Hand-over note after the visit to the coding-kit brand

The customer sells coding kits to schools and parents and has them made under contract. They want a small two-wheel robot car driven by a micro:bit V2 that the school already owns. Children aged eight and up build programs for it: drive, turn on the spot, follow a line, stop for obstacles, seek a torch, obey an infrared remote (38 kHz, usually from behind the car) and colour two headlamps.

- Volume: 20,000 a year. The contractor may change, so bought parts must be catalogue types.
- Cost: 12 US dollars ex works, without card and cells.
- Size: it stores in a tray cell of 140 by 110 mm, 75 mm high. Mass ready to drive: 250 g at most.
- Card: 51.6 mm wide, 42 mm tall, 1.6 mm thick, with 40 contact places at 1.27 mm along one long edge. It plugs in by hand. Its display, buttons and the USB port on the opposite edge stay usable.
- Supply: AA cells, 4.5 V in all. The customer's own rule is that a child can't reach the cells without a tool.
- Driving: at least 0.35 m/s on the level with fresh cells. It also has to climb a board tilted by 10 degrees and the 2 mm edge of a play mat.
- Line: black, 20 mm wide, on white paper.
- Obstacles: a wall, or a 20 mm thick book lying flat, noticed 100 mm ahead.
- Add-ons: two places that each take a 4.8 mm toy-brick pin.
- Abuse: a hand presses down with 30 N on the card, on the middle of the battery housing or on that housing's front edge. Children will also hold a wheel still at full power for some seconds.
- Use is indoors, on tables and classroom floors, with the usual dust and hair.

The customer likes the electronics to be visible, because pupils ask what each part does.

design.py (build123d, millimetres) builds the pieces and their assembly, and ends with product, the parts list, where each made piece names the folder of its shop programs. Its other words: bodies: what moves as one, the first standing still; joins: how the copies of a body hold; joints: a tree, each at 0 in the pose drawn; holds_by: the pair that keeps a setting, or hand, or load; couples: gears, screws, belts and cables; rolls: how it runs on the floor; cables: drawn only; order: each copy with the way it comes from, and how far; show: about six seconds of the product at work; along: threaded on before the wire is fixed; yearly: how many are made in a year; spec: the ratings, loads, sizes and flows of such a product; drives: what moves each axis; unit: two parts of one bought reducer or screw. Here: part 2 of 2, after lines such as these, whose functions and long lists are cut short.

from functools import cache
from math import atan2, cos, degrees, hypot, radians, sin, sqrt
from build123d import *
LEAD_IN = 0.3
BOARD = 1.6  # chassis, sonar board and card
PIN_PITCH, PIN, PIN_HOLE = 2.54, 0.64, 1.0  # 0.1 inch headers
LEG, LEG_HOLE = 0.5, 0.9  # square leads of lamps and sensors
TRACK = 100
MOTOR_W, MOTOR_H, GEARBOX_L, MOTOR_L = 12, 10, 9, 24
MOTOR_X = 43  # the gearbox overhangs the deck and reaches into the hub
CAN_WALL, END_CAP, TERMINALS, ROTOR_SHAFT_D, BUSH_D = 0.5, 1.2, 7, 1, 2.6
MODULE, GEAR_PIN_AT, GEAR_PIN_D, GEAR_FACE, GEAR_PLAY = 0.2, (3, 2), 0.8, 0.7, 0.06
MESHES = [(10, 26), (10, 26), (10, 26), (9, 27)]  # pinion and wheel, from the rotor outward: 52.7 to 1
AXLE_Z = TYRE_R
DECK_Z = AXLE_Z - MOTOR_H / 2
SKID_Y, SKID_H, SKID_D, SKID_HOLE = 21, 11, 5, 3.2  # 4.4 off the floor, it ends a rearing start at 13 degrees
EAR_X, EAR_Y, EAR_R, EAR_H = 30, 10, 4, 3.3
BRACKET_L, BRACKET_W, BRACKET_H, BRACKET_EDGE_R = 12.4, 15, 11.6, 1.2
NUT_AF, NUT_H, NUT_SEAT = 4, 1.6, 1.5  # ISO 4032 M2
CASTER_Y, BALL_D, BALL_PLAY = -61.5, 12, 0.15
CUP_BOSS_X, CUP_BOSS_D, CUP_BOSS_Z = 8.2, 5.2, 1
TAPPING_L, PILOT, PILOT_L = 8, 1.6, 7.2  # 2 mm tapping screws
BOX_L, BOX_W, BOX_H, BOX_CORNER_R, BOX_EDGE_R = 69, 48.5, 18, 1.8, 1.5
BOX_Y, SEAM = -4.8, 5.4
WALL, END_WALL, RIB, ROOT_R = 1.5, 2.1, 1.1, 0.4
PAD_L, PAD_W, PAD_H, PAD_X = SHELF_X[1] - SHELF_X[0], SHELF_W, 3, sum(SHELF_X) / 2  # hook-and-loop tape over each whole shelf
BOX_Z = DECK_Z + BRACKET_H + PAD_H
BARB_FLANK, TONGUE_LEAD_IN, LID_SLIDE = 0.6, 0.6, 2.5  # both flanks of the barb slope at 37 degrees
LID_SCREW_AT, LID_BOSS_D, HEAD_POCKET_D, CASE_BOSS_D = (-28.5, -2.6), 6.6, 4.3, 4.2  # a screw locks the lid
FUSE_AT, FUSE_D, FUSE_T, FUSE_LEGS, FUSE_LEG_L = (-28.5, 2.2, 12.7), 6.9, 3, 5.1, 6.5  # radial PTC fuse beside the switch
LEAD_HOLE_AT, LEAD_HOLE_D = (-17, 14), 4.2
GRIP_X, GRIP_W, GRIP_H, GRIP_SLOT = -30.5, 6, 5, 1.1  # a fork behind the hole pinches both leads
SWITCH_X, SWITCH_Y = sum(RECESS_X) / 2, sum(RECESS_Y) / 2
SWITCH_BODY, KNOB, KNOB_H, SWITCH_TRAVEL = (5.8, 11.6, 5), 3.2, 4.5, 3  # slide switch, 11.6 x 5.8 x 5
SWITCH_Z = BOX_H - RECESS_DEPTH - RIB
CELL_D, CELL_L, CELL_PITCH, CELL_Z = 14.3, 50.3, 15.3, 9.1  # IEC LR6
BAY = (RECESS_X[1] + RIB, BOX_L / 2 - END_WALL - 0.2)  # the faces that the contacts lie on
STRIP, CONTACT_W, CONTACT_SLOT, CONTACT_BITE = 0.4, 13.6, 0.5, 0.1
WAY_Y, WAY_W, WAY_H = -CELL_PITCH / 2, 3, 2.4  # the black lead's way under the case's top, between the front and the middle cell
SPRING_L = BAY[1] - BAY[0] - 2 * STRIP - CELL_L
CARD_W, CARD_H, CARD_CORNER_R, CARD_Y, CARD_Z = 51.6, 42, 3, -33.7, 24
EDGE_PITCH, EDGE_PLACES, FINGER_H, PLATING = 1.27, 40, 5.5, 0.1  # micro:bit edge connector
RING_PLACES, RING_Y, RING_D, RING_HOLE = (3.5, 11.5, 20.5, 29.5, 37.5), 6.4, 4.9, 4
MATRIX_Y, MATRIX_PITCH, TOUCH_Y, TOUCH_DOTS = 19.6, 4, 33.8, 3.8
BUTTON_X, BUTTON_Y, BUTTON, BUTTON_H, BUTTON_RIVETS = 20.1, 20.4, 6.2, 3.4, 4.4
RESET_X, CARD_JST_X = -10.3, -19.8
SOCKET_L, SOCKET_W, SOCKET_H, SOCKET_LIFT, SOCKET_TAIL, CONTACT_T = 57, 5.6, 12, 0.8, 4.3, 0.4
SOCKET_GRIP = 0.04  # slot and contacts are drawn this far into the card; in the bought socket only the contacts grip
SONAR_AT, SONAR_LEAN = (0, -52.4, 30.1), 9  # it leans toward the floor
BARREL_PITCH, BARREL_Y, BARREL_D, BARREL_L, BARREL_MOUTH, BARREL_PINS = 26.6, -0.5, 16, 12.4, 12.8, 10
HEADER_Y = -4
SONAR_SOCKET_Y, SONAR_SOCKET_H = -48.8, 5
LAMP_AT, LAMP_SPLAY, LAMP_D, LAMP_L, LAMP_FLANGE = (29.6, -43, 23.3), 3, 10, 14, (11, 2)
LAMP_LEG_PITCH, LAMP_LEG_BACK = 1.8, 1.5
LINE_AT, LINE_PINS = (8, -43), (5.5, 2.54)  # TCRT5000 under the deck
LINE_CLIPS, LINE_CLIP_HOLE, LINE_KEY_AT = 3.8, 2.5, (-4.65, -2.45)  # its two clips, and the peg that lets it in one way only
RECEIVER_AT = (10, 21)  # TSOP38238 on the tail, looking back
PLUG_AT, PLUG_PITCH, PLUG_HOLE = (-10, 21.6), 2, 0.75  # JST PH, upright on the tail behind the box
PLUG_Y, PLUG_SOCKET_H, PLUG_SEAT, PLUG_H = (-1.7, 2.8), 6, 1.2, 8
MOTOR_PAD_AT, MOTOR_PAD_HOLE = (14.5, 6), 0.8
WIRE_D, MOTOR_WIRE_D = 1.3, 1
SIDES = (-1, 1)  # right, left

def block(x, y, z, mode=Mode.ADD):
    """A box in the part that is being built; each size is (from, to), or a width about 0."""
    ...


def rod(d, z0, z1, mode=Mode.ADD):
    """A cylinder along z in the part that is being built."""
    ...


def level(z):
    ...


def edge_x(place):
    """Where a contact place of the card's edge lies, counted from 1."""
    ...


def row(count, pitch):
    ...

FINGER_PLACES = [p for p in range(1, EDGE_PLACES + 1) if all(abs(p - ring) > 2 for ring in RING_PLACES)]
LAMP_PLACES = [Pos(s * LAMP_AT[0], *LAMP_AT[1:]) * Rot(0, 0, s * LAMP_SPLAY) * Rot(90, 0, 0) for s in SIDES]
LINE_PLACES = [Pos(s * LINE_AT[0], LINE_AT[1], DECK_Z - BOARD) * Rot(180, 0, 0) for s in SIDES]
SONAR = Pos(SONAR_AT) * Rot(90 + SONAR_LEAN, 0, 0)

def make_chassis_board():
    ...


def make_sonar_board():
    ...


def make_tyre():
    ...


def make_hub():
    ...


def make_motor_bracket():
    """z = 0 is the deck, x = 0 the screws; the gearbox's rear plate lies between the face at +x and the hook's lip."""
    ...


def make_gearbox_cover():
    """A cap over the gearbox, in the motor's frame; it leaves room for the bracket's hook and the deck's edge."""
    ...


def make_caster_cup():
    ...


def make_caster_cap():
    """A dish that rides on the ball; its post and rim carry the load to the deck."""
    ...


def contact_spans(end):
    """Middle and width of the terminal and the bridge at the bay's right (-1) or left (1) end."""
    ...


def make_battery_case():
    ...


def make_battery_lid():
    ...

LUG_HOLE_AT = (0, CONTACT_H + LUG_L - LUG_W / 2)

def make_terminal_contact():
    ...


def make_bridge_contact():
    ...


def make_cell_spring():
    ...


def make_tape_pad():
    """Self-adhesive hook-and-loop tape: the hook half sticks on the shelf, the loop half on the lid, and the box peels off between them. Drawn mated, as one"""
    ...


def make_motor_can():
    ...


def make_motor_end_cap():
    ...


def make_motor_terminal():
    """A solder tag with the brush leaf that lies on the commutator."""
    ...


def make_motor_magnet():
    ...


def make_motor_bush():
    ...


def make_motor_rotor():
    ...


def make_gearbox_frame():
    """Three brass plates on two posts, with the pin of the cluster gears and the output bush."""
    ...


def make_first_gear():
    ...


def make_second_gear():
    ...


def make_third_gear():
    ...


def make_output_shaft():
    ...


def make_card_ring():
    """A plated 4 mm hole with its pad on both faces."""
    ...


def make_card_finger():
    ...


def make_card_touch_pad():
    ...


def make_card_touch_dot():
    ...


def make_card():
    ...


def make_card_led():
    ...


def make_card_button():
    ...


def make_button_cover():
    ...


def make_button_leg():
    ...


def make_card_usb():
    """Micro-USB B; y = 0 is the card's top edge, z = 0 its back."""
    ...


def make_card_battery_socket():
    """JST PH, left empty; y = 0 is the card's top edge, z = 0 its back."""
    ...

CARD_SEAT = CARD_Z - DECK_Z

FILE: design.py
def make_card_socket():
    with BuildPart() as socket:
        with BuildSketch(level(SOCKET_LIFT)):
            RectangleRounded(SOCKET_L, SOCKET_W, 0.8)
        extrude(amount=SOCKET_H - SOCKET_LIFT)
        fillet(socket.edges().group_by(Axis.Z)[-1], 0.3)
        with GridLocations(SOCKET_L - 3.2, 0, 2, 1):
            block(1.6, SOCKET_W - 1.6, (0, SOCKET_LIFT))
        block(CARD_W + 0.1, BOARD - SOCKET_GRIP, (CARD_SEAT, SOCKET_H), Mode.SUBTRACT)
        with BuildSketch(level(SOCKET_H - LEAD_IN)):
            Rectangle(CARD_W + 0.1, BOARD - SOCKET_GRIP)
        extrude(amount=LEAD_IN, taper=-45, mode=Mode.SUBTRACT)
        with GridLocations(EDGE_PITCH, 0, EDGE_PLACES, 1):
            block(CONTACT_T, 3.6, (SOCKET_LIFT, SOCKET_H - 1), Mode.SUBTRACT)
    return socket.part


def make_socket_contact():
    """The front and the rear contact of one place, each with its solder tail, as one fork"""
    nib = BOARD / 2 - SOCKET_GRIP
    half = [(SOCKET_TAIL, 0), (SOCKET_TAIL, 0.3), (1.8, 0.3), (1.8, 4), (1.5, 4.5), (1.4, SOCKET_H - 1.3), (1.1, SOCKET_H - 1.3), (nib, SOCKET_H - 2.2), (nib, SOCKET_H - 2.6), (1.1, SOCKET_H - 3.2), (1, 4.5)]
    with BuildPart() as fork:
        with BuildSketch(Plane.YZ):
            Polygon(*half, *[(-y, z) for y, z in reversed(half)], align=None)
        extrude(amount=CONTACT_T / 2, both=True)
    return fork.part


# ---------------------------------------------------------------- bought: sensors, lamps and connectors

def make_transducer_can():
    with BuildPart() as can:
        rod(BARREL_D, 0, BARREL_L)
        fillet(can.edges().filter_by(GeomType.CIRCLE), 0.5)
        rod(BARREL_D - 1.2, 0, BARREL_L - 0.6, Mode.SUBTRACT)
        rod(BARREL_MOUTH, 0, BARREL_L, Mode.SUBTRACT)
    return can.part


def make_transducer_base():
    with BuildPart() as base:
        rod(BARREL_D - 1.2, 0, 2)
        rod(5, 2, 4)
        with GridLocations(0, BARREL_PINS, 1, 2):
            rod(PIN_HOLE - 0.2, -BOARD - 0.8, 0)
    return base.part


def make_transducer_cone():
    """The piezo disc with its sound cone."""
    with BuildPart() as cone:
        with BuildSketch(Plane.XZ):
            Polygon((0, 4), (4.5, 4), (4.5, 4.5), (1, 4.5), (3.7, 7), (3.3, 7), (0.8, 4.8), (0, 4.8), align=None)
        revolve(axis=Axis.Z)
    return cone.part


def make_transducer_mesh():
    pitch = 0.9
    with BuildPart() as mesh:
        with BuildSketch(level(BARREL_L - 0.8)):
            Circle(BARREL_D / 2 - 0.6)
            with Locations(Rot(0, 0, 30)), Locations([(x, y) for x in row(15, pitch) for y in row(15, pitch) if hypot(x, y) < BARREL_MOUTH / 2]):
                Rectangle(0.55, 0.55, mode=Mode.SUBTRACT)
        extrude(amount=0.2)
    return mesh.part


def make_header_pin():
    """Bent from the sonar board down into its socket; x = 0 is the pin, y and z are the car's."""
    front, back = ((SONAR * Pos(0, HEADER_Y, z)).position for z in (BOARD + 0.7, 0))
    knee = back + (back - front) * ((SONAR_SOCKET_Y - back.Y) / (back.Y - front.Y))
    with BuildPart() as pin:
        with BuildLine() as path:
            FilletPolyline((0, SONAR_SOCKET_Y, DECK_Z + 1), knee, front, radius=0.8)
        with BuildSketch(Plane((0, SONAR_SOCKET_Y, DECK_Z + 1))):
            Rectangle(PIN, PIN)
        sweep(path=path.line)
    return pin.part


def make_header_strip():
    with BuildPart() as strip:
        block(4 * PIN_PITCH, 2.5, (0, 2.5))
        with GridLocations(PIN_PITCH, 0, 4, 1):
            block(PIN, PIN, (0, 2.5), Mode.SUBTRACT)
    return strip.part


def make_sonar_socket():
    with BuildPart() as socket:
        block(4 * PIN_PITCH + 0.4, 2.5, (0, SONAR_SOCKET_H))
        with GridLocations(PIN_PITCH, 0, 4, 1):
            block(PIN - 0.04, PIN - 0.04, (0.6, SONAR_SOCKET_H), Mode.SUBTRACT)
            block(PIN + 2 * LEAD_IN, PIN + 2 * LEAD_IN, (SONAR_SOCKET_H - LEAD_IN, SONAR_SOCKET_H), Mode.SUBTRACT)
            block(PIN, 0.4, (-BOARD - 1, 0))
    return socket.part


def make_headlight_leg():
    """Ends inside the lens in a flag; y is up, z forward."""
    drop = LAMP_AT[2] - DECK_Z + BOARD + 1
    with BuildPart() as leg:
        with BuildLine() as path:
            FilletPolyline((0, 0, 2), (0, 0, -LAMP_LEG_BACK), (0, -drop, -LAMP_LEG_BACK), radius=0.8)
        with BuildSketch(level(2)):
            Rectangle(LEG, LEG)
        sweep(path=path.line)
        block(LAMP_LEG_PITCH - 0.5, LEG, (2, 5))
    return leg.part


def make_headlight():
    leg, nose = make_headlight_leg(), LAMP_L - LAMP_D / 2
    with BuildPart() as lens:
        with BuildSketch(Plane.XZ):
            with BuildLine():
                Polyline((0, LAMP_L), (0, 0), (LAMP_FLANGE[0] / 2, 0), (LAMP_FLANGE[0] / 2, LAMP_FLANGE[1]), (LAMP_D / 2, LAMP_FLANGE[1]), (LAMP_D / 2, nose))
                RadiusArc((LAMP_D / 2, nose), (0, LAMP_L), -LAMP_D / 2)
            make_face()
        revolve(axis=Axis.Z)
        with GridLocations(LAMP_LEG_PITCH, 0, 4, 1):
            add(leg, mode=Mode.SUBTRACT)
    return lens.part


def make_line_sensor():
    """The infrared diode lies at +x, where the corners are cut; anode and collector are the leads at +y."""
    with BuildPart() as sensor:
        block(10.2, 5.8, (0, 5.2))
        chamfer(sensor.edges().filter_by(Axis.Z).group_by(Axis.X)[-1], 1.6)
        block(0.9, 5.8, (0, 7))  # light barrier
        with GridLocations(LINE_PINS[0], 0, 2, 1):
            rod(2.9, 0, 5.5)
            with Locations((0, 0, 5.5)):
                Sphere(1.4)
        with GridLocations(*LINE_PINS, 2, 2):
            block(LEG, LEG, (-BOARD - 1, 0))
        with GridLocations(0, LINE_CLIPS, 1, 2):  # clips, without their barbs
            block(1.5, 1.2, (-BOARD - 1.2, 0))
        with Locations(LINE_KEY_AT):
            rod(PIN_HOLE - 0.2, -1, 0)
    return sensor.part


def make_ir_receiver():
    """It looks along +y; its leads are output, ground and supply from +x to -x."""
    with BuildPart() as receiver:
        block(5, 2.8, (1.5, 8.4))
        with Locations((0, 1.4, 5.6)):
            Sphere(2)
        with GridLocations(PIN_PITCH, 0, 3, 1):
            block(LEG, LEG, (-BOARD - 1, 2))
    return receiver.part


def make_battery_socket():
    """JST B2B-PH-K; the origin lies between its pins."""
    with BuildPart() as socket:
        block(5.9, PLUG_Y, (0, PLUG_SOCKET_H))
        block(4.7, (PLUG_Y[0] + 0.6, PLUG_Y[1] - 0.6), (PLUG_SEAT, PLUG_SOCKET_H), Mode.SUBTRACT)
        block(1.6, (0, PLUG_Y[1]), (2.3, PLUG_SOCKET_H), Mode.SUBTRACT)  # keyway
        with GridLocations(PLUG_PITCH, 0, 2, 1):
            block(LEG, LEG, (-BOARD - 1, 4.4))
    return socket.part


def make_battery_plug():
    """JST PHR-2 with its two crimps."""
    with BuildPart() as plug:
        block(4.74, (PLUG_Y[0] + 0.58, PLUG_Y[1] - 0.58), (PLUG_SEAT, PLUG_SOCKET_H))
        block(5.8, PLUG_Y, (PLUG_SOCKET_H, PLUG_H))
        block(1.4, (0, PLUG_Y[1]), (2.5, PLUG_SOCKET_H))  # key
        with GridLocations(PLUG_PITCH, 0, 2, 1):
            block(LEG, LEG, (PLUG_SEAT, 4.8), Mode.SUBTRACT)
            block(1.5, 1.5, (PLUG_H - 1.6, PLUG_H), Mode.SUBTRACT)
    return plug.part


def make_switch():
    """z = 0 is the face that lies against the case."""
    with BuildPart() as switch:
        block(*SWITCH_BODY[:2], (-SWITCH_BODY[2], 0))
        chamfer(switch.edges().group_by(Axis.Z)[-1], LEAD_IN)
        block(KNOB + 0.1, KNOB + SWITCH_TRAVEL, (-2, 0), Mode.SUBTRACT)
        block(KNOB + 1.1, KNOB + SWITCH_TRAVEL + 2, (-2, -0.6), Mode.SUBTRACT)
        with GridLocations(0, SWITCH_TRAVEL, 1, 3):
            block(1.6, 0.4, (-SWITCH_BODY[2] - 2.6, -SWITCH_BODY[2]))
    return switch.part


def make_switch_knob():
    with BuildPart() as knob:
        block(KNOB, KNOB, (-1, KNOB_H))
        block(KNOB + 1, KNOB + 2, (-1.95, -0.65))
        with GridLocations(0, 0.8, 1, 3):  # grip
            block(KNOB, 0.35, (KNOB_H - 0.25, KNOB_H), Mode.SUBTRACT)
    return knob.part


def make_fuse():
    """The origin is the middle of its disc, which stands across y; the legs point down."""
    with BuildPart() as fuse:
        Cylinder(FUSE_D / 2, FUSE_T, rotation=(90, 0, 0))
        fillet(fuse.edges().filter_by(GeomType.CIRCLE), 0.8)
        with GridLocations(FUSE_LEGS, 0, 2, 1):
            rod(LEG, -FUSE_LEG_L, 0)
    return fuse.part


def make_tail_skid():
    """z = 0 is the deck's underside; the split arrowhead snaps over its top."""
    shank, barb = SKID_HOLE / 2 - 0.05, SKID_HOLE / 2 + 0.4
    with BuildPart() as skid:
        with BuildSketch(Plane.XZ):
            with BuildLine():
                heel = (SKID_D / 2, SKID_D / 2 - SKID_H)
                Polyline((0, -SKID_H), (0, BOARD + 3), (1.1, BOARD + 3), (barb, BOARD + 0.4), (barb, BOARD), (shank, BOARD), (shank, 0),
                         (SKID_D / 2 + 1, 0), (SKID_D / 2 + 1, -1), (SKID_D / 2, -1), heel)
                RadiusArc(heel, (0, -SKID_H), SKID_D / 2)
            make_face()
        revolve(axis=Axis.Z)
        block(1.1, 2 * SKID_D, (-2, BOARD + 3), Mode.SUBTRACT)
    return skid.part


def make_cell():
    with BuildPart() as cell:
        rod(CELL_D, 0, CELL_L - 1.2)
        chamfer(cell.edges().filter_by(GeomType.CIRCLE), 0.4)
        rod(5.1, 0, CELL_L)
    return cell.part


def make_ball():
    with BuildPart() as ball:
        Sphere(BALL_D / 2)
    return ball.part


def pan_screw(head_d, head_h, length, point_d, point_l):
    """A 2 mm pan-head screw with a cross recess."""
    with BuildPart() as screw:
        rod(head_d, 0, head_h)
        fillet(screw.edges().sort_by(Axis.Z)[-1], head_h / 2)
        with BuildSketch(Plane.XZ):
            Polygon((0, 0), (0, -length), (point_d / 2, -length), (1, point_l - length), (1, 0), align=None)
        revolve(axis=Axis.Z)
        with PolarLocations(0, 2, angular_range=180):
            block(2.1, 0.5, (head_h - 1, head_h), Mode.SUBTRACT)
    return screw.part


def make_bracket_screw():
    return pan_screw(4, 1.6, 10, 1.5, 0.25)


def make_caster_screw():
    return pan_screw(3.8, 1.65, TAPPING_L, 0.4, 1.6)


def make_lid_screw():
    return make_caster_screw()


def make_nut():
    with BuildPart() as nut:
        with BuildSketch():
            RegularPolygon(NUT_AF / 2, 6, major_radius=False)
            Circle(1, mode=Mode.SUBTRACT)
        extrude(amount=NUT_H)
    return nut.part


# ---------------------------------------------------------------- places

BOX = Pos(0, BOX_Y, BOX_Z)
CASTER = Pos(0, CASTER_Y, BALL_D / 2)
CARD = Pos(0, CARD_Y - BOARD / 2, CARD_Z) * Rot(90, 0, 0)
CARD_TOP = CARD * Pos(0, CARD_H, -BOARD)
BUTTONS = [CARD * Pos(s * BUTTON_X, BUTTON_Y) for s in SIDES]
BARRELS = [SONAR * Pos(s * BARREL_PITCH / 2, BARREL_Y, BOARD) for s in SIDES]
SWITCH = BOX * Pos(SWITCH_X, SWITCH_Y, SWITCH_Z)
MOTORS = {s: Plane((s * MOTOR_X, 0, AXLE_Z), (0, s, 0), (s, 0, 0)).location for s in SIDES}
WHEELS = {s: Plane((s * TRACK / 2, 0, AXLE_Z), (0, -1, 0), (s, 0, 0)).location for s in SIDES}
EARS = [(s * EAR_X, t * EAR_Y) for s in SIDES for t in SIDES]
CELLS = list(zip(row(3, CELL_PITCH), (-1, 1, -1)))  # from the front: y, and the way that the plus pole points
TRAIN = ["rotor", "first gear", "second gear", "third gear", "wheel"]


def contact_place(end, y):
    return BOX * Plane((BAY[end > 0], y, BOX_H - WALL), (0, end, 0), (-end, 0, 0)).location


def cell_place(y, way, along):
    """On a cell's axis, so far from the contact under its spring."""
    return BOX * Plane((BAY[way < 0] + way * (STRIP + along), y, CELL_Z), z_dir=(way, 0, 0)).location


def train_place(side, k):
    """Stage k of the gear train, turned so that all teeth mesh while the shaft's flat faces the tail."""
    centres = degrees(atan2(GEAR_PIN_AT[1], GEAR_PIN_AT[0]))
    turn = (180 if side > 0 else 0) - centres
    for pinion, wheel in MESHES[k:]:
        turn *= -wheel / pinion
    return MOTORS[side] * Pos(*(GEAR_PIN_AT if k % 2 else (0, 0))) * Rot(0, 0, centres + turn)


if __name__ == "__main__":
    tyre, hub, bracket, pad = make_tyre(), make_hub(), make_motor_bracket(), make_tape_pad()
    can, end_cap, terminal, magnet, bush = make_motor_can(), make_motor_end_cap(), make_motor_terminal(), make_motor_magnet(), make_motor_bush()
    frame, rotor, shaft = make_gearbox_frame(), make_motor_rotor(), make_output_shaft()
    first_gear, second_gear, third_gear = make_first_gear(), make_second_gear(), make_third_gear()
    gearbox_cover = make_gearbox_cover()
    bracket_screw, caster_screw, nut = make_bracket_screw(), make_caster_screw(), make_nut()
    terminal_contact, bridge_contact, spring, cell = make_terminal_contact(), make_bridge_contact(), make_cell_spring(), make_cell()
    ring, finger, dot, led, fork = make_card_ring(), make_card_finger(), make_card_touch_dot(), make_card_led(), make_socket_contact()
    button, button_cover, button_leg = make_card_button(), make_button_cover(), make_button_leg()
    barrel, base, cone, mesh = make_transducer_can(), make_transducer_base(), make_transducer_cone(), make_transducer_mesh()
    header_pin, lens, lamp_leg, line_sensor = make_header_pin(), make_headlight(), make_headlight_leg(), make_line_sensor()
    assembly = Compound(children=[
        Pos(0, 0, DECK_Z - BOARD) * make_chassis_board(),  # Chassis board-1
        Pos(0, CARD_Y, DECK_Z) * make_card_socket(),  # Card socket-1
        *[Pos(x, CARD_Y, DECK_Z) * fork for x in row(EDGE_PLACES, EDGE_PITCH)],  # Socket contact
        Pos(0, SONAR_SOCKET_Y, DECK_Z) * make_sonar_socket(),  # Sonar socket-1
        Pos(*PLUG_AT, DECK_Z) * make_battery_socket(),  # Battery socket-1
        Pos(*PLUG_AT, DECK_Z) * make_battery_plug(),  # Battery plug-1
        Pos(*RECEIVER_AT, DECK_Z) * make_ir_receiver(),  # IR receiver-1
        *[place * line_sensor for place in LINE_PLACES],  # Line sensor
        Pos(0, SKID_Y, DECK_Z - BOARD) * make_tail_skid(),  # Tail skid-1
        *[place * lens for place in LAMP_PLACES],  # Headlight
        *[place * Pos(x, 0) * lamp_leg for place in LAMP_PLACES for x in row(4, LAMP_LEG_PITCH)],  # Headlight leg
        CASTER * make_caster_cup(),  # Caster cup-1
        CASTER * make_caster_cap(),  # Caster cap-1
        CASTER * make_ball(),  # Caster ball-1
        *[Pos(s * CUP_BOSS_X, CASTER_Y, DECK_Z) * caster_screw for s in SIDES],  # Caster screw
        *[MOTORS[s] * can for s in SIDES],  # Motor can
        *[MOTORS[s] * end_cap for s in SIDES],  # Motor end cap
        *[MOTORS[s] * Rot(0, 0, turn) * terminal for s in SIDES for turn in (0, 180)],  # Motor terminal
        *[MOTORS[s] * Rot(0, 0, turn) * magnet for s in SIDES for turn in (0, 180)],  # Motor magnet
        *[MOTORS[s] * Pos(0, 0, z - 1) * bush for s in SIDES for z in (END_CAP - MOTOR_L, -GEARBOX_L)],  # Motor bush
        *[MOTORS[s] * frame for s in SIDES],  # Gearbox frame
        *[train_place(s, 0) * rotor for s in SIDES],  # Motor rotor
        *[train_place(s, 1) * first_gear for s in SIDES],  # First gear
        *[train_place(s, 2) * second_gear for s in SIDES],  # Second gear
        *[train_place(s, 3) * third_gear for s in SIDES],  # Third gear
        *[train_place(s, 4) * shaft for s in SIDES],  # Output shaft
        *[Pos(s * EAR_X, 0, DECK_Z) * Rot(0, 0, 90 - s * 90) * bracket for s in SIDES],  # Motor bracket
        *[Pos(x, y, DECK_Z - BOARD) * Rot(180, 0, 0) * bracket_screw for x, y in EARS],  # Bracket screw
        *[Pos(x, y, DECK_Z + NUT_SEAT) * nut for x, y in EARS],  # Nut
        *[MOTORS[s] * gearbox_cover for s in SIDES],  # Gearbox cover
        *[WHEELS[s] * hub for s in SIDES],  # Hub
        *[WHEELS[s] * Rot(0, 0, -6) * tyre for s in SIDES],  # Tyre
        *[Pos(s * PAD_X, 0, DECK_Z + BRACKET_H) * pad for s in SIDES],  # Tape pad
        BOX * make_battery_lid(),  # Battery lid-1
        BOX * make_battery_case(),  # Battery case-1
        BOX * Pos(*LID_SCREW_AT, SEAM - WALL) * Rot(180, 0, 0) * make_lid_screw(),  # Lid screw-1
        BOX * Pos(FUSE_AT) * make_fuse(),  # Fuse-1
        *[contact_place(s, contact_spans(s)[0][0]) * terminal_contact for s in SIDES],  # Terminal contact
        *[contact_place(s, contact_spans(s)[1][0]) * bridge_contact for s in SIDES],  # Bridge contact
        *[cell_place(y, way, 0) * spring for y, way in CELLS],  # Cell spring
        *[cell_place(y, way, SPRING_L) * cell for y, way in CELLS],  # Cell
        SWITCH * make_switch(),  # Switch-1
        SWITCH * Pos(0, SWITCH_TRAVEL / 2) * make_switch_knob(),  # Switch knob-1
        SONAR * make_sonar_board(),  # Sonar board-1
        *[place * barrel for place in BARRELS],  # Transducer can
        *[place * base for place in BARRELS],  # Transducer base
        *[place * cone for place in BARRELS],  # Transducer cone
        *[place * mesh for place in BARRELS],  # Transducer mesh
        Pos(0, SONAR_SOCKET_Y, DECK_Z + SONAR_SOCKET_H) * make_header_strip(),  # Header strip-1
        *[Pos(x, 0) * header_pin for x in row(4, PIN_PITCH)],  # Header pin
        CARD * make_card(),  # Card-1
        *[CARD * Pos(edge_x(p), 0) * ring for p in RING_PLACES],  # Card ring
        *[CARD * Pos(edge_x(p), 0) * finger for p in FINGER_PLACES],  # Card finger
        CARD * Pos(0, TOUCH_Y) * make_card_touch_pad(),  # Card touch pad-1
        *[CARD * Pos(x, TOUCH_Y) * dot for x in row(2, TOUCH_DOTS)],  # Card touch dot
        *[CARD * Pos(x, MATRIX_Y + y) * led for x in row(5, MATRIX_PITCH) for y in row(5, MATRIX_PITCH)],  # Card LED
        *[place * button for place in BUTTONS],  # Card button
        *[place * button_cover for place in BUTTONS],  # Button cover
        *[place * Rot(0, 0, turn) * Pos(x, 0) * button_leg for place in BUTTONS for turn in (0, 180) for x in row(2, BUTTON_RIVETS)],  # Button leg
        CARD_TOP * make_card_usb(),  # Card USB-1
        CARD_TOP * Pos(CARD_JST_X, 0) * make_card_battery_socket(),  # Card battery socket-1
    ])


# ---------------------------------------------------------------- product

def copies(name, count=2):
    return [f"{name}-{k}" for k in range(1, count + 1)]


def made(folder, material, finish, **more):
    return {"folder": folder, "material": material, "finish": finish, **more}


def bought(name, material, finish, grams, **more):
    return {"bought": name, "material": material, "finish": finish, "grams": grams, **more}


def point(place, *at):
    return [round(v, 2) for v in (place * Pos(*at)).position]


def lead(d, colour, *stations):
    return {"d": d, "finish": f"{colour} plastic", "through": [["chassis", list(at), list(way)] for at, way in stations]}


GEARMOTOR = "N20 DC motor 6 V 0.36 A with 50:1 spur gearbox"
MICROBIT = "BBC micro:bit V2 controller card 3.3 V"
EDGE_SOCKET = "micro:bit edge connector, upright, SMD, 2 x 40 at 1.27"
TRANSDUCER = "ultrasonic transducer 16 mm 40 kHz"
HEADER = "pin header 1 x 4 at 2.54, angled"
LAMP = "RGB LED 10 mm clear, common anode, 20 mA"
SLIDE_SWITCH = "slide switch 1P2T 11.6 x 5.8 x 5, 3 mm travel, 30 V 1 A"
NAMES = {-1: "right", 1: "left"}
NUMBERS = {-1: 1, 1: 2}
TRAIN_PIECES = ["Motor rotor", "First gear", "Second gear", "Third gear", "Output shaft"]
MOTOR_PIECES = {"Motor can": 2, "Motor end cap": 2, "Motor terminal": 4, "Motor magnet": 4, "Motor bush": 4, "Gearbox frame": 2, **dict.fromkeys(TRAIN_PIECES, 2)}
CARD_PIECES = {"Card": 1, "Card ring": len(RING_PLACES), "Card finger": len(FINGER_PLACES), "Card touch pad": 1, "Card touch dot": 2, "Card LED": 25, "Card button": 2,
               "Button cover": 2, "Button leg": 8, "Card USB": 1, "Card battery socket": 1}
TRANSDUCER_PIECES = dict.fromkeys(["Transducer can", "Transducer base", "Transducer cone", "Transducer mesh"], 2)
SPRUNG_PLATES = ["Terminal contact-2", "Bridge contact-1", "Bridge contact-2"]  # under the minus end of each cell, from the front
UP, DOWN = [0, 0, 1], [0, 0, -1]
SONAR_FRONT = [0, -cos(radians(SONAR_LEAN)), -sin(radians(SONAR_LEAN))]


def unit(pieces, side=None):
    """The copies of a bought unit; of a pair of units, those on one side."""
    every = [copies(name, count) for name, count in pieces.items()]
    return [c for some in every for c in (some if side is None else some[len(some) // 2:] if side > 0 else some[:len(some) // 2])]

def motor_lead(side, way):
    """From a motor's front (-1) or rear (1) tag in a slack bow down to its hole in the deck."""
    tag = (side * (MOTOR_X - MOTOR_L - 1.4), way * TERMINALS / 2, AXLE_Z)
    bow = (side * (MOTOR_PAD_AT[0] - 1), way * MOTOR_PAD_AT[1], AXLE_Z - 0.5)
    hole = (side * MOTOR_PAD_AT[0], way * MOTOR_PAD_AT[1], DECK_Z)
    return lead(MOTOR_WIRE_D, "red" if way < 0 else "black", (tag, (-side, way * 0.5, 0.7)), (bow, (-side * 0.6, way * 0.5, -1)), (hole, (side * 0.8, -way * 0.4, -1)))


LUG_Z = BOX_H - WALL - LUG_HOLE_AT[1]
SWITCH_PIN_Z = SWITCH_Z - SWITCH_BODY[2] - 2
FUSE_LEG_Z = FUSE_AT[2] - FUSE_LEG_L + 0.7
WAY_Z = BOX_H - WALL - WIRE_D / 2 - 0.1


def battery_lead(colour, z, side, inside, loop):
    """From inside the box through its fork and hole at height z, down the loop and between the shelves into the plug's right (-1) or left (1) crimp."""
    x, y = PLUG_AT[0] + side * PLUG_PITCH / 2, PLUG_AT[1]
    out = [(point(BOX, GRIP_X, LEAD_HOLE_AT[0], z), (-1, 0, 0)), (point(BOX, -BOX_L / 2, LEAD_HOLE_AT[0] - 0.8, z - 0.2), (-1, -0.6, -0.2))]
    home = [((side - 2, -2, 22.5), (0.1, 1, 0)), ((side - 2.5, 11, 25.5), (-0.3, 1, 0.6)), ((x + 3.2, y - 3.2, 29.4), (-1, 1, 0)), ((x, y, DECK_Z + PLUG_H - 1.5), DOWN)]
    return lead(WIRE_D, colour, *inside, *out, *loop, *home)


product = {
    "name": "Two-wheel robot car for the micro:bit",
    "yearly": 20000,
    "pieces": {
        "Chassis board": made("chassis_board", "FR4", "#16171a plastic"),
        "Sonar board": made("sonar_board", "FR4", "#16171a plastic"),
        "Tyre": made("tyre", "rubber NR", "black rubber"),
        "Hub": made("hub", "ABS", "white plastic"),
        "Motor bracket": made("motor_bracket", "ABS", "white plastic"),
        "Gearbox cover": made("gearbox_cover", "ABS", "white plastic"),
        "Caster cup": made("caster_cup", "acetal (POM)", "white plastic"),
        "Caster cap": made("caster_cap", "acetal (POM)", "white plastic"),
        "Battery case": made("battery_case", "ABS", "#262628 plastic"),
        "Battery lid": made("battery_lid", "ABS", "#262628 plastic"),
        "Terminal contact": made("terminal_contact", "steel DC01", "nickel"),  # both contacts are flat plates; the coil springs press the cells
        "Bridge contact": made("bridge_contact", "steel DC01", "nickel"),
        "Cell spring": made("cell_spring", "spring steel", "nickel"),
        "Tape pad": made("tape_pad", "fabric", "black fabric"),
        "Caster ball": {"bought": "BALL 12", "finish": "chrome"},
        "Caster screw": {"bought": "TAPPING 2x8", "finish": "nickel"},
        "Lid screw": {"bought": "TAPPING 2x8", "finish": "nickel"},
        "Bracket screw": {"bought": "ISO7045 M2x10", "finish": "blackened steel"},  # ordered with a locking patch, which isn't drawn
        "Nut": {"bought": "ISO4032 M2", "finish": "blackened steel"},
        "Cell": {"bought": "CELL AA", "grams": 23},
        "Fuse": bought("resettable PTC fuse, radial, 16 V 1.1 A", "epoxy", "#d9a520 plastic", 0.3),
        "Tail skid": bought("snap-in board foot, round end, 11 high, for a 3.2 hole", "PA6", "black plastic", 0.3),
        "Switch": bought(SLIDE_SWITCH, "PA6", "black plastic", 0.7),
        "Switch knob": bought(SLIDE_SWITCH, "PA6", "black plastic", 0.1),
        "Motor can": bought(GEARMOTOR, "steel", "zinc steel", 2.4),
        "Motor end cap": bought(GEARMOTOR, "PA6", "black plastic", 0.2),
        "Motor terminal": bought(GEARMOTOR, "phosphor bronze", "nickel", 0.02),
        "Motor magnet": bought(GEARMOTOR, "ferrite", "dark grey paint", 0.6),
        "Motor bush": bought(GEARMOTOR, "sintered bronze", "bronze", 0.03),
        "Motor rotor": bought(GEARMOTOR, "steel", "copper", 2.3),
        "Gearbox frame": bought(GEARMOTOR, "brass", "brass", 2.5),
        "First gear": bought(GEARMOTOR, "steel", "steel", 0.15),
        "Second gear": bought(GEARMOTOR, "steel", "steel", 0.15),
        "Third gear": bought(GEARMOTOR, "steel", "steel", 0.15),
        "Output shaft": bought(GEARMOTOR, "steel", "steel", 0.85),
        "Card": bought(MICROBIT, "FR4", "#1b1b1e plastic", 7.6),
        "Card ring": bought(MICROBIT, "copper", "gold", 0.04),
        "Card finger": bought(MICROBIT, "copper", "gold", 0.004),
        "Card touch pad": bought(MICROBIT, "copper", "gold", 0.01),
        "Card touch dot": bought(MICROBIT, "copper", "gold", 0.0007),
        "Card LED": bought(MICROBIT, "epoxy", "#eee6d0 plastic", 0.003),
        "Card button": bought(MICROBIT, "PA6", "black plastic", 0.25),
        "Button cover": bought(MICROBIT, "stainless steel", "stainless steel", 0.05),
        "Button leg": bought(MICROBIT, "brass", "nickel", 0.01),
        "Card USB": bought(MICROBIT, "stainless steel", "stainless steel", 0.4),
        "Card battery socket": bought(MICROBIT, "PA6", "#efe2c4 plastic", 0.3),
        "Card socket": bought(EDGE_SOCKET, "PA6-GF30", "#1e1e22 plastic", 3.8),
        "Socket contact": bought(EDGE_SOCKET, "phosphor bronze", "nickel", 0.06, flexible=True),
        "Sonar socket": bought("pin socket 1 x 4 at 2.54, 5 high", "PBT-GF30", "black plastic", 0.3),
        "Header strip": bought(HEADER, "PBT-GF30", "black plastic", 0.1),
        "Header pin": bought(HEADER, "brass", "nickel", 0.05),
        "Transducer can": bought(TRANSDUCER, "aluminium", "aluminium", 1),
        "Transducer base": bought(TRANSDUCER, "PBT-GF30", "black plastic", 0.6),
        "Transducer cone": bought(TRANSDUCER, "aluminium", "aluminium", 0.3),
        "Transducer mesh": bought(TRANSDUCER, "steel", "blackened steel", 0.1),
        "Headlight": bought(LAMP, "epoxy", "clear", 1.1),
        "Headlight leg": bought(LAMP, "steel", "nickel", 0.04),
        "Line sensor": bought("reflective infrared sensor TCRT5000", "PC", "black plastic", 0.5),
        "IR receiver": bought("infrared receiver TSOP38238 38 kHz", "epoxy", "black plastic", 0.3),
        "Battery socket": bought("connector JST B2B-PH-K 2 A", "PA6", "white plastic", 0.2),
        "Battery plug": bought("plug JST PHR-2 2 A", "PA6", "white plastic", 0.1),
    },
    "bodies": {
        "chassis": ["Chassis board-1"],
        **{f"{NAMES[s]} {stage}": [f"{piece}-{NUMBERS[s]}"] for s in SIDES for stage, piece in zip(TRAIN[:-1], TRAIN_PIECES)},
        **{f"{NAMES[s]} wheel": [f"{piece}-{NUMBERS[s]}" for piece in ("Output shaft", "Hub", "Tyre")] for s in SIDES},
        "ball": ["Caster ball-1"],
        "knob": ["Switch knob-1"],
    },
    "joins": [
        *[[part, "Chassis board-1", "solder"] for part in ["Sonar socket-1", "Battery socket-1", "IR receiver-1", *copies("Line sensor"),
                                                           *copies("Headlight leg", 8), *copies("Socket contact", EDGE_PLACES)]],
        *[[part, "Sonar board-1", "solder"] for part in copies("Transducer base") + copies("Header pin", 4)],
        *[[part, "Card-1", "solder"] for part in ["Card USB-1", "Card battery socket-1", *copies("Card LED", 25), *copies("Button leg", 8)]],
        # Sonar, card and battery lead are plugged in: their sockets' spring contacts grip them, and they pull out by hand
        *[[pin, "Sonar socket-1", "press"] for pin in copies("Header pin", 4)],
        ["Card-1", "Card socket-1", "press"],
        ["Battery plug-1", "Battery socket-1", "press"],
        *[[f"Gearbox cover-{n}", f"Gearbox frame-{n}", "press"] for n in (1, 2)],
        *[[f"Hub-{n}", f"Output shaft-{n}", "press"] for n in (1, 2)],
        *[[f"Tyre-{n}", f"Hub-{n}", "press"] for n in (1, 2)],  # stretched over the ridge
        ["Tail skid-1", "Chassis board-1", "snap"],
        *[[f"Tape pad-{n}", f"Motor bracket-{n}", "glue"] for n in (1, 2)],  # the backs of the hook and the loop half
        *[[pad, "Battery lid-1", "glue"] for pad in copies("Tape pad")],
        ["Battery lid-1", "Battery case-1", "snap"],
        *[[part, "Battery case-1", "press"] for part in ["Switch-1", "Fuse-1", *copies("Terminal contact"), *copies("Bridge contact")]],
        *[[f"Cell spring-{n}", plate, "solder"] for n, plate in enumerate(SPRUNG_PLATES, 1)],
    ],
    "joints": [
        *[{"name": f"{NAMES[s]} {TRAIN[k]}", "type": "hinge", "on": "chassis", "moves": f"{NAMES[s]} {TRAIN[k]}", "axis": [1, 0, 0],
           "at": point(train_place(s, k), 0, 0, z)} for s in SIDES for k, z in ((4, 0), (3, -3), (2, -4), (1, -6), (0, -GEARBOX_L))],
        {"name": "caster", "type": "ball", "on": "chassis", "moves": "ball", "at": point(CASTER, 0, 0, 0), "axis": [1, 0, 0],
         "range": {"tilt": [-180, 180], "lean": [-180, 180]}},  # it rolls without end every way
        {"name": "power switch", "type": "slide", "on": "chassis", "moves": "knob", "at": point(SWITCH, 0, SWITCH_TRAVEL / 2, 0), "axis": [0, -1, 0],
         "range": [0, SWITCH_TRAVEL], "holds_by": ["Switch-1", "Switch knob-1"]},
    ],
    "couples": [{"follows": f"{NAMES[s]} {TRAIN[k]}", "drive": f"{NAMES[s]} {TRAIN[k + 1]}", "ratio": -wheel / pinion, "unit": True,
                 "between": [f"{TRAIN_PIECES[k]}-{NUMBERS[s]}", f"{TRAIN_PIECES[k + 1]}-{NUMBERS[s]}"]}
                for s in SIDES for k, (pinion, wheel) in reversed(list(enumerate(MESHES)))],
    # With 4.5 V at the motor and its nominal 50:1 (52.7:1 by the teeth): 37 mN m at stall, a quarter of that for good, 183 rpm or 0.42 m/s.
    "drives": [{"joint": f"{NAMES[s]} wheel", "by": [f"Motor can-{NUMBERS[s]}", f"Motor rotor-{NUMBERS[s]}"], "rated": 0.009, "peak": 0.037, "speed": 1100, "brake": False}
               for s in SIDES],
    "rolls": {"along": [0, -1, 0], "wheels": [[f"{NAMES[s]} wheel", f"Tyre-{NUMBERS[s]}"] for s in SIDES] + [["caster.turn", "Caster ball-1"]]},
    # VBAT 4.5 V, 0.8 A at most: three AA cells, slide switch (the stop: it cuts the drives) and 1.1 A PTC fuse, all in the box; red and black 26 AWG leads,
    #   JST PH plug J1, MOSFET Q1 against reversed cells.
    #   Right and left motor, 0.27 A each at stall: the two bridges of the TB6612 U1 (1.2 A each), by two leads each from J3 and J4. No brakes or encoders.
    #   Headlights D2 and D3, 10 mA a colour: their common anodes.
    # 3V3 3.3 V, 0.6 A: regulator U2 behind the ideal diode Q2. All its loads hang on tracks of the chassis board:
    #   micro:bit in J2; helper controller U3 on I2C (P19, P20), which works U1 and the six cathodes of the headlights;
    #   ultrasonic module in J5 (trigger P8, echo P12); line sensors (P1, P2); infrared receiver (P16).
    "cables": [
        lead(WIRE_D, "red", (point(BOX, BAY[0], CELL_PITCH, LUG_Z), (-1, 0, 0)),
             (point(BOX, SWITCH_X + 0.6, SWITCH_Y + SWITCH_TRAVEL - 0.2, SWITCH_PIN_Z), (-0.4, 0, 1))),
        lead(WIRE_D, "red", (point(BOX, SWITCH_X + 0.8, SWITCH_Y, SWITCH_PIN_Z), (1, -0.6, 0)), (point(BOX, -25.4, 8.2, SWITCH_PIN_Z), (0, -1, 0)),
             (point(BOX, FUSE_AT[0] + FUSE_LEGS / 2, FUSE_AT[1] + LEG / 2, FUSE_LEG_Z), (0, -1, 0))),
        battery_lead("red", LEAD_HOLE_AT[1] + 0.7, -1,
                     [(point(BOX, FUSE_AT[0] - FUSE_LEGS / 2, FUSE_AT[1] - LEG / 2, FUSE_LEG_Z), (-0.2, -1, 0)), (point(BOX, -31.4, -2.6, 7), (0, -1, 0.1)),
                      (point(BOX, -26.6, -10, 8), (0.5, -1, 0.5)), (point(BOX, -26, -16, 12.6), (-0.3, -0.5, 0.9))],
                     [((-36.7, -27.2, 43.9), (0, -1, -0.9)), ((-33.6, -31.4, 36), (0.7, -0.1, -1)), ((-26.5, -27.5, 27), (0.4, 0.7, -0.8)), ((-19, -14, 21), (0.7, 1, -0.2)), ((-11, -10, 21), (1, 0.3, 0.1))]),
        battery_lead("black", LEAD_HOLE_AT[1] - 0.7, 1,
                     [(point(BOX, BAY[1] - STRIP, -CELL_PITCH, LUG_Z), (-1, 1, 0.3)), (point(BOX, 30.2, -10.2, 8.5), (0, 0.5, 1)),
                      (point(BOX, 25.5, WAY_Y, WAY_Z), (-1, 0, 0)), (point(BOX, BAY[0] - 0.7, WAY_Y, WAY_Z), (-1, 0, 0)),
                      (point(BOX, -27.4, -11, 15), (-0.1, -1, -0.4)), (point(BOX, -27.6, -13.8, 13.8), (-0.1, -1, -0.4))],
                     [((-36.4, -26.8, 42.2), (0.1, -1, -0.9)), ((-31.4, -30.3, 36), (0.8, -0.1, -1)), ((-24.5, -27, 28), (0.4, 0.8, -0.8)), ((-16.5, -14, 22.5), (0.7, 1, -0.2)), ((-8.5, -10.6, 22.5), (1, 0.3, 0))]),
        *[motor_lead(s, way) for s in SIDES for way in SIDES],
    ],
    "order": [
        {"put": ["Chassis board-1"]},
        {"put": ["Card socket-1", *copies("Socket contact", EDGE_PLACES)], "from": UP, "travel": 15},
        {"put": ["Sonar socket-1", "Battery socket-1", "IR receiver-1"], "from": UP, "travel": 15},
        *[{"put": unit({"Headlight": 2, "Headlight leg": 8}, s), "from": UP, "travel": 20} for s in SIDES],
        {"put": copies("Line sensor"), "from": DOWN, "travel": 10},
        {"put": ["Tail skid-1"], "from": DOWN, "travel": 10},
        {"group": "caster", "steps": [
            {"put": ["Caster cup-1"]},
            {"put": ["Caster ball-1"], "from": UP, "travel": 20},
            {"put": ["Caster cap-1"], "from": UP, "travel": 10}]},
        {"put": ["@caster"], "from": DOWN, "travel": 15},
        {"put": copies("Caster screw"), "from": UP, "travel": 15},
        *[{"put": unit(MOTOR_PIECES, s), "from": UP, "travel": 20} for s in SIDES],
        {"put": copies("Motor bracket"), "from": UP, "travel": 20},
        {"put": copies("Nut", 4), "from": UP, "travel": 15},
        {"put": copies("Bracket screw", 4), "from": DOWN, "travel": 15},
        *[{"put": [f"Gearbox cover-{NUMBERS[s]}"], "from": [s, 0, 0], "travel": 20} for s in SIDES],
        {"group": "battery box", "steps": [
            {"put": ["Battery case-1"]},
            {"put": ["Switch-1", "Switch knob-1"], "from": DOWN, "travel": 25},
            {"put": ["Fuse-1"], "from": DOWN, "travel": 20},
            *[step for n, (plate, (y, way)) in enumerate(zip(SPRUNG_PLATES, CELLS), 1) for step in (
                {"group": f"sprung contact {n}", "steps": [{"put": [plate]}, {"put": [f"Cell spring-{n}"], "from": [way, 0, 0], "travel": 10}]},
                {"put": [f"@sprung contact {n}"], "from": DOWN, "travel": 20})],
            {"put": ["Terminal contact-1"], "from": DOWN, "travel": 20},
            {"put": copies("Cell", 3), "from": DOWN, "travel": 20},
            {"put": ["Battery lid-1"], "path": [[-LID_SLIDE, 0, 0], [0, 0, -15]]},
            {"put": ["Lid screw-1"], "from": DOWN, "travel": 15}]},
        {"put": copies("Tape pad"), "from": UP, "travel": 10},
        {"put": ["@battery box"], "from": UP, "travel": 25},
        {"put": ["Battery plug-1"], "from": UP, "travel": 10},
        *[step for s in SIDES for step in (
            {"group": f"{NAMES[s]} wheel", "steps": [{"put": [f"Hub-{NUMBERS[s]}"]}, {"put": [f"Tyre-{NUMBERS[s]}"], "from": [s, 0, 0], "travel": 25}]},
            {"put": [f"@{NAMES[s]} wheel"], "from": [s, 0, 0], "travel": 25})],
        {"group": "ultrasonic module", "steps": [
            {"put": ["Sonar board-1"]},
            *[{"put": unit(TRANSDUCER_PIECES, s), "from": SONAR_FRONT, "travel": 10} for s in SIDES],
            {"put": ["Header strip-1", *copies("Header pin", 4)], "from": [-v for v in SONAR_FRONT], "travel": 10}]},
        {"put": ["@ultrasonic module"], "from": UP, "travel": 25},
        {"put": unit(CARD_PIECES), "from": UP, "travel": 35},
    ],
    "show": [
        {"move": {"power switch": SWITCH_TRAVEL}, "seconds": 0.3},
        {"move": {"power switch": 0}, "seconds": 0.4},
        {"light": True, "seconds": 0.4},
        {"move": {"roll": 200}, "seconds": 2},
        {"move": {"roll": -60}, "seconds": 2},
        {"move": {"roll": 0}, "seconds": 1},
    ],
    "spec": {"size": [120, 95, 67], "grams": 207, "volts": 4.5,
             "loads": [{"on": "Card-1", "newtons": 30, "way": DOWN}, {"on": "Battery case-1", "newtons": 30, "way": DOWN},
                       {"on": "Battery case-1", "newtons": 30, "way": DOWN, "at": point(BOX, 0, BOX_EDGE_R - BOX_W / 2, BOX_H)},
                       *[{"joint": f"{NAMES[s]} wheel", "newton_metres": 0.037} for s in SIDES]]},
}
